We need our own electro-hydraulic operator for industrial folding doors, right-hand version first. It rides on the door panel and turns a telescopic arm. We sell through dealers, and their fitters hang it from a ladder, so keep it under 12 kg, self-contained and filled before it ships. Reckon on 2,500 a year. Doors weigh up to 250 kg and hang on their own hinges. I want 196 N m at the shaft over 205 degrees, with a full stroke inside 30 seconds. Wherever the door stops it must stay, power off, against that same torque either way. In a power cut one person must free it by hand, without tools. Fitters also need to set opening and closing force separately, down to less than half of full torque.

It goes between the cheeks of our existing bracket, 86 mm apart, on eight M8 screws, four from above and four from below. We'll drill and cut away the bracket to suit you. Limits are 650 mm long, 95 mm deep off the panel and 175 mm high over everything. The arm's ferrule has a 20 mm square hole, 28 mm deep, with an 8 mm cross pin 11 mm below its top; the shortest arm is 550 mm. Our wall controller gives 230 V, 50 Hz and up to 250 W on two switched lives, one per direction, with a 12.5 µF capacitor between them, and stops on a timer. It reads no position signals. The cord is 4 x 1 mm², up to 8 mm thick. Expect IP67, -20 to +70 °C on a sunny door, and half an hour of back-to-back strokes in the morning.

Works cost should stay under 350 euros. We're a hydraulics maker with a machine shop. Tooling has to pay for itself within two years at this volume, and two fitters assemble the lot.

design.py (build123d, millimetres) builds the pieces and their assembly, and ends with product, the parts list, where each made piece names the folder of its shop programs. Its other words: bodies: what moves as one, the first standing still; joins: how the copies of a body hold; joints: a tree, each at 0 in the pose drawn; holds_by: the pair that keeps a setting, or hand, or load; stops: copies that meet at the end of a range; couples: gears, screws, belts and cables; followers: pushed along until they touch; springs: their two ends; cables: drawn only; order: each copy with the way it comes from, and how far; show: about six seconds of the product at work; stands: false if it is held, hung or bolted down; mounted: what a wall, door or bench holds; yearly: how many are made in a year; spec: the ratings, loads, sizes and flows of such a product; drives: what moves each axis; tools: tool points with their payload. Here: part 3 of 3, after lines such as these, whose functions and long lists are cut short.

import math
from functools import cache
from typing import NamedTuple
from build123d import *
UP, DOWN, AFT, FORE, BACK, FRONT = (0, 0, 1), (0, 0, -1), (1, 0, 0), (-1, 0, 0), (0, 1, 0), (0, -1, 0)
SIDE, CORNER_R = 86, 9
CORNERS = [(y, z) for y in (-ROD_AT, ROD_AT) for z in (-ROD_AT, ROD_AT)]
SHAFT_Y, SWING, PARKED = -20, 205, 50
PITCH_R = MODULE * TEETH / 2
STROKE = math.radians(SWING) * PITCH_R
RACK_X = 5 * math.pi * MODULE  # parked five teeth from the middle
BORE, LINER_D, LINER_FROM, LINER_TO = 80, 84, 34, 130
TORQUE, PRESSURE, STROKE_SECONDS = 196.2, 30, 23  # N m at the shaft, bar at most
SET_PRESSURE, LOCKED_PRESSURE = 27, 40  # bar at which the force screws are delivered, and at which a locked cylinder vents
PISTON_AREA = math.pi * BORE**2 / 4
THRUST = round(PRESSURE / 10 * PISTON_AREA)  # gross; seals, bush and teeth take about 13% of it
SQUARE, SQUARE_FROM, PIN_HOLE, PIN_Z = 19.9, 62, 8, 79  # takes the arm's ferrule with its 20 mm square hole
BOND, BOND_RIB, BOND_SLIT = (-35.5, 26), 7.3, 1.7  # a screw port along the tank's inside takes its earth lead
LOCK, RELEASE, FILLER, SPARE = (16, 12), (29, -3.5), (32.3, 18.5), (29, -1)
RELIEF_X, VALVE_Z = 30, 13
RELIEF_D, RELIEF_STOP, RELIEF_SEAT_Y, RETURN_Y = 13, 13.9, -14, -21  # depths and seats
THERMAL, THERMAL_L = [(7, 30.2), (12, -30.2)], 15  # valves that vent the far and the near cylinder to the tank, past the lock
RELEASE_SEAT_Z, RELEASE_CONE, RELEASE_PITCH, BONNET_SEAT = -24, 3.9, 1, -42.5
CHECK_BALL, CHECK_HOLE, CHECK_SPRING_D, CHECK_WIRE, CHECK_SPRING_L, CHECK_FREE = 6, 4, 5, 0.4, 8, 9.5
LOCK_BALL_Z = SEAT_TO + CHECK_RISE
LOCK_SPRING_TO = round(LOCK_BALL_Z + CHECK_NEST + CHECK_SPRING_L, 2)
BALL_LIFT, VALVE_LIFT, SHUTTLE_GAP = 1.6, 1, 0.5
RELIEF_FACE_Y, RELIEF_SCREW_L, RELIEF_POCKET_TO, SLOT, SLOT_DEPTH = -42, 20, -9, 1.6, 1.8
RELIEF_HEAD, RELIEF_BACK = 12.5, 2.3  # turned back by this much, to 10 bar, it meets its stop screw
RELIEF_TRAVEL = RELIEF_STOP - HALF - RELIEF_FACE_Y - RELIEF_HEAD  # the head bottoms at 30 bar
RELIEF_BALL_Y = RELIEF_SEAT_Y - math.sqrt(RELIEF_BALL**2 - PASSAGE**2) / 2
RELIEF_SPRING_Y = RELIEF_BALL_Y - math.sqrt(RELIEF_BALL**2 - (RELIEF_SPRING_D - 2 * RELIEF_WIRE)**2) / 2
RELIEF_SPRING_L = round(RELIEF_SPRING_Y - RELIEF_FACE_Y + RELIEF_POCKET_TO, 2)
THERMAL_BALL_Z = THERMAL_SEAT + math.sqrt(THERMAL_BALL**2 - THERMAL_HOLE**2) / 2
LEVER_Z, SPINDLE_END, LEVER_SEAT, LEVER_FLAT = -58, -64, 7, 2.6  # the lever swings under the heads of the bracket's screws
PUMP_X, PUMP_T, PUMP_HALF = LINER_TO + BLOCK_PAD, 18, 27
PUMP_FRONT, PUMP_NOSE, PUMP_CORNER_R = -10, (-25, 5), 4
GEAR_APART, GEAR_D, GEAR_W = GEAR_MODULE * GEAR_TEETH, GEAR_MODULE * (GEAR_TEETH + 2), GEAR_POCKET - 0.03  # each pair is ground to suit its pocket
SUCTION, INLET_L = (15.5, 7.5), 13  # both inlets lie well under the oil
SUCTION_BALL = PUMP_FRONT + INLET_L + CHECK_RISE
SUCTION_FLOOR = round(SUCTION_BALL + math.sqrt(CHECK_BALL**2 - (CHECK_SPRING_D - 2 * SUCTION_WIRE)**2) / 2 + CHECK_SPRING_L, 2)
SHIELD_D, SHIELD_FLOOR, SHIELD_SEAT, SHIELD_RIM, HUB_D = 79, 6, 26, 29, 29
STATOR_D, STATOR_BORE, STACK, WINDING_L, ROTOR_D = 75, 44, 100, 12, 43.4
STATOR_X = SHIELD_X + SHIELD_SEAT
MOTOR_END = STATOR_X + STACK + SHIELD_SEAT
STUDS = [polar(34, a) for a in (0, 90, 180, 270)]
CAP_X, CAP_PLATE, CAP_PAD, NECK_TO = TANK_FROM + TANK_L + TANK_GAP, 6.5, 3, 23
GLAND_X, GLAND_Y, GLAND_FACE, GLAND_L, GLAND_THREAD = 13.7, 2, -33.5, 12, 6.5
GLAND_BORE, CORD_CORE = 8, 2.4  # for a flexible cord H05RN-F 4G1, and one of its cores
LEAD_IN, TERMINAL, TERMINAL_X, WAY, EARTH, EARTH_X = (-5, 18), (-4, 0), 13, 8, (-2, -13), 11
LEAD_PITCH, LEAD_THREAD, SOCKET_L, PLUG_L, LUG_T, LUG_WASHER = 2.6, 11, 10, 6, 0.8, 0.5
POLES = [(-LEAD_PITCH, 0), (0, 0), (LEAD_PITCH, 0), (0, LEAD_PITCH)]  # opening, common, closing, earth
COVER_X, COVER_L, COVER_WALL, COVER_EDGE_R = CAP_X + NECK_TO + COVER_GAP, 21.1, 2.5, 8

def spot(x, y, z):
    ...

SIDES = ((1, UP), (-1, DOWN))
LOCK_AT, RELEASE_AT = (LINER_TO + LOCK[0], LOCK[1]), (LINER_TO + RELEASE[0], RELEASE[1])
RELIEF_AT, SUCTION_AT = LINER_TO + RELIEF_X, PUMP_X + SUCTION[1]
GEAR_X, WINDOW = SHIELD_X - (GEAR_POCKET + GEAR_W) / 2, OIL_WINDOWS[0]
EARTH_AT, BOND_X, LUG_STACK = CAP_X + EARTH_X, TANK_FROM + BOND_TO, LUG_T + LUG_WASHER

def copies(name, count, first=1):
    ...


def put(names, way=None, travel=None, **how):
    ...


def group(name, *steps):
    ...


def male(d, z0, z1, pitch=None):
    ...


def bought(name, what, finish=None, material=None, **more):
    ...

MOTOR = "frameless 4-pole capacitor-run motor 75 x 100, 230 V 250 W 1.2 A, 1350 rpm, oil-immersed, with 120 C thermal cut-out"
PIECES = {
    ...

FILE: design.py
    **bought("Filler plug", "screw plug M8 x 1 with a breather membrane, IP67", "zinc steel", "mild steel S235", grams=5, threads=[male(8, 0, -8, 1)]),
    **bought("Strainer", "press-in mesh strainer disc 8 mm", "stainless steel", "stainless steel 304", grams=0.3),
    **bought("Wave washer", "wave spring washer for bearing 608", "blackened steel", "spring steel", grams=0.4, flexible=True),
    **bought("Motor stator", MOTOR, "#8a6a4a steel", "electrical steel M400-50A", grams=2500),
    **bought("Motor rotor", MOTOR, "steel", "electrical steel M400-50A", grams=950),
    **bought("Lead-through", "oil-tight bulkhead socket M12 x 1.5, 3 poles and earth, 250 V 6 A, keyed, with potted pins and leads and an NBR sealing ring", "black plastic", "PA6 V0",
             grams=5, threads=[male(12, 0, -LEAD_THREAD, 1.5)]),
    **bought("Motor plug", "keyed latching plug, 3 poles and leading earth, 250 V 6 A, oil-proof", "white plastic", "PA6 V0", grams=2),
    **bought("Cable gland", "low cable gland M12 x 1.5 for 6.5 to 8 mm, IP68, with strain relief, NBR insert and sealing ring", "grey plastic", "PA6-GF30", grams=4, threads=[male(12, 0, -GLAND_THREAD, 1.5)]),
    **bought("Terminal block", "terminal block, 3 ways, 2.5 mm2, 400 V 10 A", "white plastic", "PA6 V0", grams=8),
    **bought("Earth lug", "ring terminal M4 for 1 mm2", "tin", "copper", grams=0.5),
}

JACK_ORDER = [
    put("Centre casting-1"), group("bush", put("Rack bush-1"), put("Bush key-1", BACK, 5)), put("@bush", AFT, 80),
    group("rack", put("Rack-1"), put("Rack O-ring-1", AFT, 10), put("Rack O-ring-2", FORE, 10)), put("@rack", AFT, 100),
    group("lower flange", put("Lower flange-1"), put("Needle bearing-2", UP, 25), put("Flange O-ring-2", UP, 25), put("Thrust washer-2", UP, 5)),
    put("@lower flange", DOWN, 30), put(copies("Flange washer", 4, 5), DOWN, 5), put(copies("Flange screw", 4, 5), DOWN, 20),
    put("Output shaft-1", UP, 90), put("Thrust washer-1", UP, 75),
    group("upper flange", put("Upper flange-1"), put("Shaft wiper-1", UP, 5), put("Shaft seal-1", DOWN, 30), put("Needle bearing-1", DOWN, 25), put("Flange O-ring-1", DOWN, 25)),
    put("@upper flange", UP, 75), put(copies("Flange washer", 4), UP, 5), put(copies("Flange screw", 4), UP, 20),
    *[step for k, way in ((1, AFT), (2, FORE)) for step in (
        put(f"Liner-{k}", way, 100),
        group(f"piston {k}", put(f"Piston-{k}"), put(f"Piston seal-{k}", way, 15), put(f"Guide band-{k}", in_place="wound")),
        put(f"@piston {k}", way, 100), put(f"Piston washer-{k}", way, 90), put(f"Piston screw-{k}", way, 110),
        put(copies("Short tie rod", 2, 2 * k - 1), way, 25))],
]
VALVE_ORDER = [
    put("Valve block-1"), put("Liner O-ring-1", FORE, 10), put("Shuttle-1", UP, 70),
    *[step for k, way in ((1, UP), (2, DOWN)) for step in (
        group(f"seat {k}", put(f"Lock seat-{k}"), put(f"Seat O-ring-{k}", way, 8)), put(f"@seat {k}", way, 30),
        put(f"Check ball-{k}", way, 25), put(f"Check spring-{k}", way, 20), put(f"Cap O-ring-{k}", way, 5), put(f"Lock cap-{k}", way, 25))],
    put(copies("Relief seat", 2), FRONT, 38), put(copies("Relief ball", 2), FRONT, 35), put(copies("Relief spring", 2), FRONT, 30),
    *[step for k, name in ((1, "Closing force screw-1"), (2, "Opening force screw-1")) for step in (
        group(f"pressure screw {k}", put(name), put(f"Screw O-ring-{k}", FRONT, 8)), put(f"@pressure screw {k}", FRONT, 22))],
    put(copies("Stop screw", 2), AFT, 10), put(copies("Thermal valve O-ring", 2), AFT, 18),
    *[put([f"Thermal valve-{k}", f"Thermal valve ball-{k}"], AFT, 18) for k in (1, 2)],
    group("spindle", put("Release spindle-1"), put("Spindle O-ring-1", UP, 22)), put("@spindle", DOWN, 25),
    put("Bonnet washer-1", DOWN, 25), put("Release bonnet-1", DOWN, 32), put("Bypass plug-2", DOWN, 8),
    put(["Passage plug-4", "Bypass plug-3"], BACK, 8), put("Bypass plug-4", AFT, 8), put("Bypass plug-1", UP, 8), put("Port washer-1", FRONT, 5), put("Port plug-1", FRONT, 14),
]
ORDER = [
    *JACK_ORDER,
    group("valves", *VALVE_ORDER), put("@valves", AFT, 35),
    group("oil rod", put("Oil rod-1"), put("Passage plug-1", AFT, 8), put("Passage plug-2", FORE, 8), put("Oil rod O-ring-1", AFT, 25),
          put("Rod nose O-ring-1", AFT, 15), put("Oil rod O-ring-2", FORE, 28), put("Rod nose O-ring-2", FORE, 18)),
    put("@oil rod", FORE, 320),
    group("end", put("End casting-1"), put("Liner O-ring-2", AFT, 10), put("Passage plug-3", BACK, 8), put("Port washer-2", FRONT, 5), put("Port plug-2", FRONT, 14)),
    put("@end", FORE, 40), put("Long tie rod-1", FORE, 320),
    *[put(f"Tie rod {name}-{k + 1}", path=[[off, 0, 0], [0, 0, math.copysign(25, z)]]) for k, (y, z) in enumerate(CORNERS) for name, off in (("washer", 10), ("nut", 8.5))],
    put(copies("Tie rod washer", 4, 5), FORE, 12), put(copies("Tie rod nut", 4, 5), FORE, 12),
    put(copies("Pump dowel", 2), AFT, 10),
    group("pump", put("Pump body-1"), put("Idler pin-1", AFT, 18), put(copies("Pump O-ring", 2), FORE, 4),
          *[put(name, FRONT, 42) for k in (1, 2) for name in (f"Suction spring-{k}", f"Check ball-{k + 2}", f"Inlet seat-{k}", f"Strainer-{k}")]),
    put("@pump", AFT, 28), put("Idler gear-1", AFT, 12), put("Drive gear-1", AFT, 12), put("Front shield-1", AFT, 10), put(copies("Pump screw", 3), AFT, 60),
    group("rotor", put("Rotor shaft-1"), put("Motor rotor-1", AFT, 130), put(["Bearing inner ring-1", "Bearing outer ring-1"], FORE, 22),
          put(["Bearing inner ring-2", "Bearing outer ring-2"], AFT, 10)),
    put("@rotor", AFT, 45), put("Motor stator-1", AFT, 140),
    group("rear shield", put("Rear shield-1"), put("Wave washer-1", FORE, 30), put("Lead grommet-1", AFT, 10)), put("@rear shield", AFT, 32),
    put(copies("Motor stud", 4), AFT, 145), put(copies("Earth lug", 2, 3), AFT, 8), put(copies("Earth washer", 2, 2), AFT, 8), put(copies("Stud nut", 4), AFT, 8),
    put(copies("Tank rod", 4), AFT, 200),
    *[put(f"Tank rod nut-{k + 1}", path=[[-5.15, 0, 0], [0, 0, math.copysign(20, z)]]) for k, (y, z) in enumerate(CORNERS)],
    put("Tank gasket-1", AFT, 230), put("Tank-1", AFT, 230), put("Earth lug-5", AFT, 25), put("Earth washer-4", AFT, 25), put("Earth screw-2", AFT, 30),
    group("cap", put("Tank cap-1"), put("Lead-through-1", FORE, 12), put("Tank gasket-2", FORE, 20), put("Cable gland-1", DOWN, 12), put("Motor plug-1", FORE, 12)),
    put("@cap", AFT, 35), put(copies("Sealing washer", 4), AFT, 10), put(copies("Dome nut", 4), AFT, 10),
    put("Earth lug-1", AFT, 20), put("Earth lug-2", AFT, 20), put("Earth washer-1", AFT, 20), put("Earth screw-1", AFT, 22),
    put("Terminal block-1", AFT, 15), put("Terminal screw-1", AFT, 20),
    put("Cover gasket-1", AFT, 6), put(copies("Cover O-ring", 2), AFT, 6), put("Terminal cover-1", AFT, 10), put(copies("Cover screw", 2), AFT, 32),
    put("Release lever-1", DOWN, 15), put("Lever screw-1", FORE, 10), put("Filler washer-1", UP, 5), put("Filler plug-1", UP, 12),
]
# The liners' inner ends, on the pistons' air side, are set on anaerobic flange sealant against the weather. The rack's room
# and the room under the wiper are packed with grease. The oil goes in at the filler, and each cylinder is bled on the
# bench at its own front plug, with the front turned up: the near one in the block, the far one in the end casting.

# Supply: one rail, 230 V 50 Hz 1.2 A, from the wall-mounted controller, which lies behind a 30 mA breaker and holds the
# fuse, the 12.5 uF capacitor, the reversing relays and the stop contact. The opening live (brown), the common (blue)
# and the closing live (black) end in the terminal block, and the earth on its own screw in the cap. Four 0.75 mm2
# leads run on to the lead-through, and from its plug to the two windings and a motor stud, with a loop that lets the
# cap stand off while it is plugged; the cut-out lies in the common. A lead from the opposite stud is screwed to a bare
# seat in the tank, and the pump's screws earth the jack. The lock is hydraulic and needs no output; there is no
# encoder, sensor or fan.
WIRE_X, LOOP_X, PLUG_X, BARREL = CAP_X + TERMINAL_X + 5, MOTOR_END + 10, CAP_X - CAP_PAD - SOCKET_L - PLUG_L, 1.8


def lead(colour, *points, d=1.8):
    return {"d": d, "finish": f"{colour} plastic", "through": [["body", spot(x, y, z), way] for x, y, z, way in points]}


def pole(k, *xs):
    return [(x, LEAD_IN[0] + POLES[k][0], LEAD_IN[1] + POLES[k][1], AFT) for x in xs]


PLUG_END, SOCKET_END = (PLUG_X, PLUG_X + 4), (CAP_X - CAP_PAD + LEAD_THREAD - 4, CAP_X - CAP_PAD + LEAD_THREAD + 1)
CORES = ((-1, "brown"), (0, "blue"), (1, "black"))
CABLES = [
    *[lead(colour, (STATOR_X + STACK + WINDING_L - 3, 0.92 * WINDOW[0] + 1.05 * k, 0.92 * WINDOW[1] + dz, AFT),
           *[(x, WINDOW[0] + 1.05 * k, WINDOW[1] + dz, AFT) for x in (MOTOR_END - SHIELD_FLOOR - 1, MOTOR_END + 1)],
           *[(LOOP_X + 2 * k, y + 2.4 * k, z, way) for y, z, way in ((-14, 12, DOWN), (-4, -18, BACK), (6, -4, UP))], *pole(k + 1, *PLUG_END))
      for (k, colour), dz in zip(CORES, (-0.6, 1.2, -0.6))],
    *[lead(colour, *pole(k + 1, *SOCKET_END), *[(WIRE_X, TERMINAL[0] + WAY * k, z, DOWN) for z in (8, 2)]) for k, colour in CORES],
    *[lead(colour, *[(CAP_X + GLAND_X + dx, GLAND_Y + dy, z, UP) for z in (GLAND_FACE - GLAND_L, GLAND_FACE + GLAND_THREAD + 1)],
           *[(WIRE_X, TERMINAL[0] + WAY * k, z, UP) for z in (-8, -2)], d=CORD_CORE) for (k, colour), (dx, dy) in zip(CORES, ((0, -1.8), (1.8, 0), (0, 1.8)))],
    lead("green-yellow", *[(CAP_X + GLAND_X - 1.8, GLAND_Y, z, UP) for z in (GLAND_FACE - GLAND_L, GLAND_FACE + GLAND_THREAD)], (EARTH_AT + BARREL, EARTH[0], EARTH[1] - 8, UP), d=CORD_CORE),
    lead("green-yellow", *pole(3, *SOCKET_END), (COVER_X + 5, -9, 8, DOWN), (COVER_X + 5, -13, -4, DOWN), (EARTH_AT + 10, -16, EARTH[1], FORE),
         (EARTH_AT + LUG_T + BARREL, EARTH[0] - 8, EARTH[1], BACK)),
    lead("green-yellow", (MOTOR_END + BARREL, STUDS[0][0] - 7, 0, FRONT), (LOOP_X - 5, 15, -12, DOWN), (LOOP_X - 2, 23, -24, BACK), (LOOP_X, 31, -10, UP),
         (LOOP_X, 14, LEAD_IN[1] + LEAD_PITCH + 2, FRONT), *pole(3, *PLUG_END)),
    lead("green-yellow", (MOTOR_END + BARREL, STUDS[2][0], -7, DOWN), ((MOTOR_END + BOND_X) / 2 + BARREL, STUDS[2][0], -22, AFT),
         *[(BOND_X + BARREL, BOND[0], z, UP) for z in (-7, BOND[1] - 7)]),
]

PARKED_FROM_END = math.degrees((STROKE / 2 - RACK_X) / PITCH_R)
RANGE = [-round(PARKED_FROM_END, 2), round(SWING - PARKED_FROM_END, 2)]
RACK_RANGE = [-STROKE / 2 - RACK_X, STROKE / 2 - RACK_X]
SHUTTLE_TRAVEL = SHUTTLE_GAP + BALL_LIFT
FORCE_RANGE = [-round(360 * RELIEF_BACK), round(360 * RELIEF_TRAVEL)]  # 10 to 30 bar
WAYS = (("closing", 1, 1), ("opening", 2, -1))  # the pump's two ports: name, copy, side
CYLINDERS = (("far", 1, -1), ("near", 2, 1))  # name, copy, end

product = {
    "name": "Electro-hydraulic rotary operator for folding doors",
    "yearly": 2500,
    "pieces": PIECES,
    "bodies": {
        "body": ["Centre casting-1"],
        "shaft": ["Output shaft-1"],
        "rack": ["Rack-1", *[c for name in ("Rack O-ring", "Piston", "Piston seal", "Guide band", "Piston washer", "Piston screw") for c in copies(name, 2)]],
        "rotor": ["Rotor shaft-1", "Motor rotor-1", "Drive gear-1", *copies("Bearing inner ring", 2)],
        "idler": ["Idler gear-1"],
        "release": ["Release spindle-1", "Spindle O-ring-1", "Release lever-1", "Lever screw-1"],
        "shuttle": ["Shuttle-1"], "far lock ball": ["Check ball-1"], "near lock ball": ["Check ball-2"],
        **{f"{side} thermal ball": [f"Thermal valve ball-{k}"] for side, k, _ in CYLINDERS},
        **{f"{way} {name}": pieces for way, k, _ in WAYS for name, pieces in (
            ("screw", [f"{way.title()} force screw-1", f"Screw O-ring-{k}"]), ("relief ball", [f"Relief ball-{k}"]), ("inlet ball", [f"Check ball-{k + 2}"]))},
    },
    "joins": [
        ["Rack bush-1", "Centre casting-1", "press"], ["Needle bearing-1", "Upper flange-1", "press"], ["Needle bearing-2", "Lower flange-1", "press"],
        ["Shaft seal-1", "Upper flange-1", "press"], ["Motor rotor-1", "Rotor shaft-1", "press"], ["Idler pin-1", "Pump body-1", "press"],
        *[[f"Bearing inner ring-{k}", "Rotor shaft-1", "press"] for k in (1, 2)],
        *[[f"Pump dowel-{k}", "Valve block-1", "press"] for k in (1, 2)],
        *[[f"Relief seat-{k}", "Valve block-1", "press"] for k in (1, 2)], ["Motor plug-1", "Lead-through-1", "snap"],
        *[[f"Strainer-{k}", f"Inlet seat-{k}", "press"] for k in (1, 2)],
        *[[plug, f"{piece}-1", "glue"] for plug, piece in zip([*copies("Passage plug", 4), *copies("Bypass plug", 4), *copies("Tank rod", 4)],  # thread sealant
                                                             ("Oil rod", "Oil rod", "End casting", *["Valve block"] * 9))],
        *[[screw, piece, "glue"] for screws, piece in (  # medium-strength thread locker
            (copies("Piston screw", 2), "Rack-1"), (copies("Short tie rod", 4), "Centre casting-1"), (copies("Motor stud", 4), "Front shield-1"),
            (copies("Inlet seat", 2), "Pump body-1"), (copies("Stop screw", 2), "Valve block-1"), (["Lever screw-1"], "Release lever-1")) for screw in screws],
        *[[f"Stud nut-{k}", f"Motor stud-{k}", "glue"] for k in range(1, 5)],  # the same
    ],
    "joints": [
        {"name": "output", "type": "hinge", "on": "body", "moves": "shaft", "at": spot(0, SHAFT_Y, 0), "axis": UP, "range": RANGE},
        {"name": "pistons", "type": "slide", "on": "body", "moves": "rack", "at": spot(RACK_X, 0, 0), "axis": AFT, "range": RACK_RANGE},
        {"name": "motor", "type": "hinge", "on": "body", "moves": "rotor", "at": spot(STATOR_X, 0, 0), "axis": AFT},
        {"name": "pump idler", "type": "hinge", "on": "body", "moves": "idler", "at": spot(GEAR_X, GEAR_APART, 0), "axis": AFT},
        {"name": "release", "type": "screw", "on": "body", "moves": "release", "at": spot(*RELEASE_AT, LEVER_Z), "axis": DOWN, "pitch": RELEASE_PITCH, "range": [0, 360],
         "holds_by": ["Release spindle-1", "Valve block-1"]},
        {"name": "lock", "type": "slide", "on": "body", "moves": "shuttle", "at": spot(*LOCK_AT, 0), "axis": UP, "range": [-SHUTTLE_TRAVEL, SHUTTLE_TRAVEL], "holds_by": "load"},
        *[{"name": f"{side} check", "type": "slide", "on": "body", "moves": f"{side} lock ball", "at": spot(*LOCK_AT, s * LOCK_BALL_Z), "axis": way, "range": [0, BALL_LIFT]}
          for side, (s, way) in zip(("far", "near"), SIDES)],
        *[{"name": f"{side} thermal relief", "type": "slide", "on": "body", "moves": f"{side} thermal ball", "at": spot(PUMP_X + THERMAL_BALL_Z, *THERMAL[k - 1]), "axis": AFT,
           "range": [0, VALVE_LIFT], "holds_by": "load"} for side, k, _ in CYLINDERS],
        *[{"name": f"{way} force", "type": "screw", "on": "body", "moves": f"{way} screw", "at": spot(RELIEF_AT, RELIEF_FACE_Y, s * VALVE_Z), "axis": BACK, "pitch": 1,
           "range": FORCE_RANGE, "holds_by": [f"Screw O-ring-{k}", "Valve block-1"]} for way, k, s in WAYS],
        *[{"name": f"{way} {valve}", "type": "slide", "on": "body", "moves": f"{way} {valve} ball", "at": place, "axis": axis, "range": [0, VALVE_LIFT], "holds_by": "load"}
          for way, _, s in WAYS for valve, place, axis in (("relief", spot(RELIEF_AT, RELIEF_BALL_Y, s * VALVE_Z), FRONT), ("inlet", spot(SUCTION_AT, SUCTION_BALL, s * SUCTION[0]), BACK))],
    ],
    "couples": [
        {"follows": "output", "drive": "pistons", "ratio": -SWING / STROKE, "between": ["Output shaft-1", "Rack-1"]},
        {"follows": "pump idler", "drive": "motor", "ratio": -1, "between": ["Idler gear-1", "Drive gear-1"]},
    ],
    "followers": [{"joint": f"{side} check", "between": [f"Check ball-{k}", "Shuttle-1"], "toward": -1} for k, side in ((1, "far"), (2, "near"))],
    "springs": [
        *[{"copy": f"Check spring-{k}", "from": ["body", spot(*LOCK_AT, s * LOCK_SPRING_TO)], "to": [f"{side} lock ball", spot(*LOCK_AT, s * (LOCK_SPRING_TO - CHECK_SPRING_L))]}
          for k, side, s in ((1, "far", 1), (2, "near", -1))],
        *[{"copy": f"Relief spring-{k}", "from": [f"{way} screw", spot(RELIEF_AT, RELIEF_SPRING_Y - RELIEF_SPRING_L, s * VALVE_Z)],
           "to": [f"{way} relief ball", spot(RELIEF_AT, RELIEF_SPRING_Y, s * VALVE_Z)]} for way, k, s in WAYS],
        *[{"copy": f"Suction spring-{k}", "from": ["body", spot(SUCTION_AT, SUCTION_FLOOR, s * SUCTION[0])],
           "to": [f"{way} inlet ball", spot(SUCTION_AT, SUCTION_FLOOR - CHECK_SPRING_L, s * SUCTION[0])]} for way, k, s in WAYS],
    ],
    "stops": [
        {"joint": "pistons", "at": RACK_RANGE[0], "between": ["Piston-2", "End casting-1"]},
        {"joint": "pistons", "at": RACK_RANGE[1], "between": ["Piston-1", "Valve block-1"]},
        {"joint": "release", "at": 0, "between": ["Release spindle-1", "Valve block-1"]},
        {"joint": "release", "at": 360, "between": ["Release spindle-1", "Release bonnet-1"]},
        *[{"joint": f"{way} {name}", "at": end, "between": pair} for way, k, _ in WAYS for name, end, pair in (
            ("force", FORCE_RANGE[0], [f"{way.title()} force screw-1", f"Stop screw-{k}"]), ("force", FORCE_RANGE[1], [f"{way.title()} force screw-1", "Valve block-1"]),
            ("relief", 0, [f"Relief ball-{k}", f"Relief seat-{k}"]), ("inlet", 0, [f"Check ball-{k + 2}", f"Inlet seat-{k}"]))],
    ],
    "drives": [  # gross thrust at 27 and 30 bar; 10.9 kN of it, after friction, give the shaft its 196.2 N m at 8.9 degrees a second; the hydraulic lock is their brake
        {"joint": "pistons", "by": ["Liner-1", "Piston-1"], "rated": round(SET_PRESSURE / 10 * PISTON_AREA), "peak": THRUST, "speed": round(STROKE / STROKE_SECONDS, 1), "brake": True},
        # 1.3 N m at 1,350 rpm; the pump takes 0.4 N m of it at 30 bar
        {"joint": "motor", "by": ["Motor stator-1", "Motor rotor-1"], "rated": 1.3, "peak": 1.7, "speed": 8100, "brake": False},
    ],
    "tools": [{"on": "Output shaft-1", "at": spot(0, SHAFT_Y, PIN_Z), "payload_kg": 250}],  # the door, which hangs on its own hinges and is only turned by the shaft
    "cables": CABLES,
    "order": ORDER,
    "show": [
        {"move": {"lock": SHUTTLE_TRAVEL, "motor": 180}, "seconds": 0.3, "steady": True},
        {"move": {"pistons": RACK_RANGE[0], "motor": 3600}, "seconds": 2.6, "steady": True},
        {"move": {"lock": 0}, "seconds": 0.4},
        {"move": {"lock": -SHUTTLE_TRAVEL, "motor": 3420}, "seconds": 0.3, "steady": True},
        {"move": {"pistons": 0, "motor": 0}, "seconds": 2.6, "steady": True},
        {"move": {"lock": 0}, "seconds": 0.2},
    ],
    "stands": False,
    "mounted": ["Centre casting-1", "End casting-1", "Valve block-1"],
    "spec": {
        "size": [590, SIDE, None], "grams": 10500, "volts": 230, "watts": 250, "ip": 67,
        "work": [{"drive": "pistons", "by": "fluid", "out": "output", "travel": SWING, "newtons": 1000 * TORQUE, "rated": THRUST}],
        "loads": [{"joint": "output", "newton_metres": TORQUE}, *[{"in": liner, "bar": LOCKED_PRESSURE} for liner in copies("Liner", 2)]],
        "flows": [
            *[{"of": "hydraulic oil", "bar": PRESSURE, "in": spot(PUMP_X - 2, LOCK[1], s * VALVE_Z), "out": spot(s * (-LINER_TO + 2), 20, 0), "bore": 2,
               "open": {"lock": s * SHUTTLE_TRAVEL}, "shut": {"lock": 0}} for s in (1, -1)],
            {"of": "hydraulic oil", "bar": PRESSURE, "in": spot(LINER_TO - 2, 20, 0), "out": spot(2 - LINER_TO, 20, 0), "bore": 1,
             "open": {"release": 360}, "shut": {"release": 0}},
            *[{"of": "hydraulic oil", "bar": PRESSURE, "in": spot(PUMP_X - 2, LOCK[1], s * VALVE_Z), "out": spot(PUMP_X - 2, RETURN_Y, s * VALVE_Z), "bore": 1,
               "open": {f"{way} relief": VALVE_LIFT}, "shut": {f"{way} relief": 0}} for way, _, s in WAYS],
            *[{"of": "hydraulic oil", "bar": LOCKED_PRESSURE, "in": spot(s * (LINER_TO - 2), 20, 0), "out": spot(PUMP_X - 2, *THERMAL[k - 1]), "bore": 0.5,
               "open": {f"{side} thermal relief": VALVE_LIFT}, "shut": {f"{side} thermal relief": 0}} for side, k, s in CYLINDERS],
            *[{"of": "hydraulic oil", "in": spot(SUCTION_AT, PUMP_FRONT, s * SUCTION[0]), "out": spot(PUMP_X + 3, LOCK[1], s * VALVE_Z), "bore": 2,
               "open": {f"{way} inlet": VALVE_LIFT}, "shut": {f"{way} inlet": 0}} for way, _, s in WAYS],
        ],
    },
}
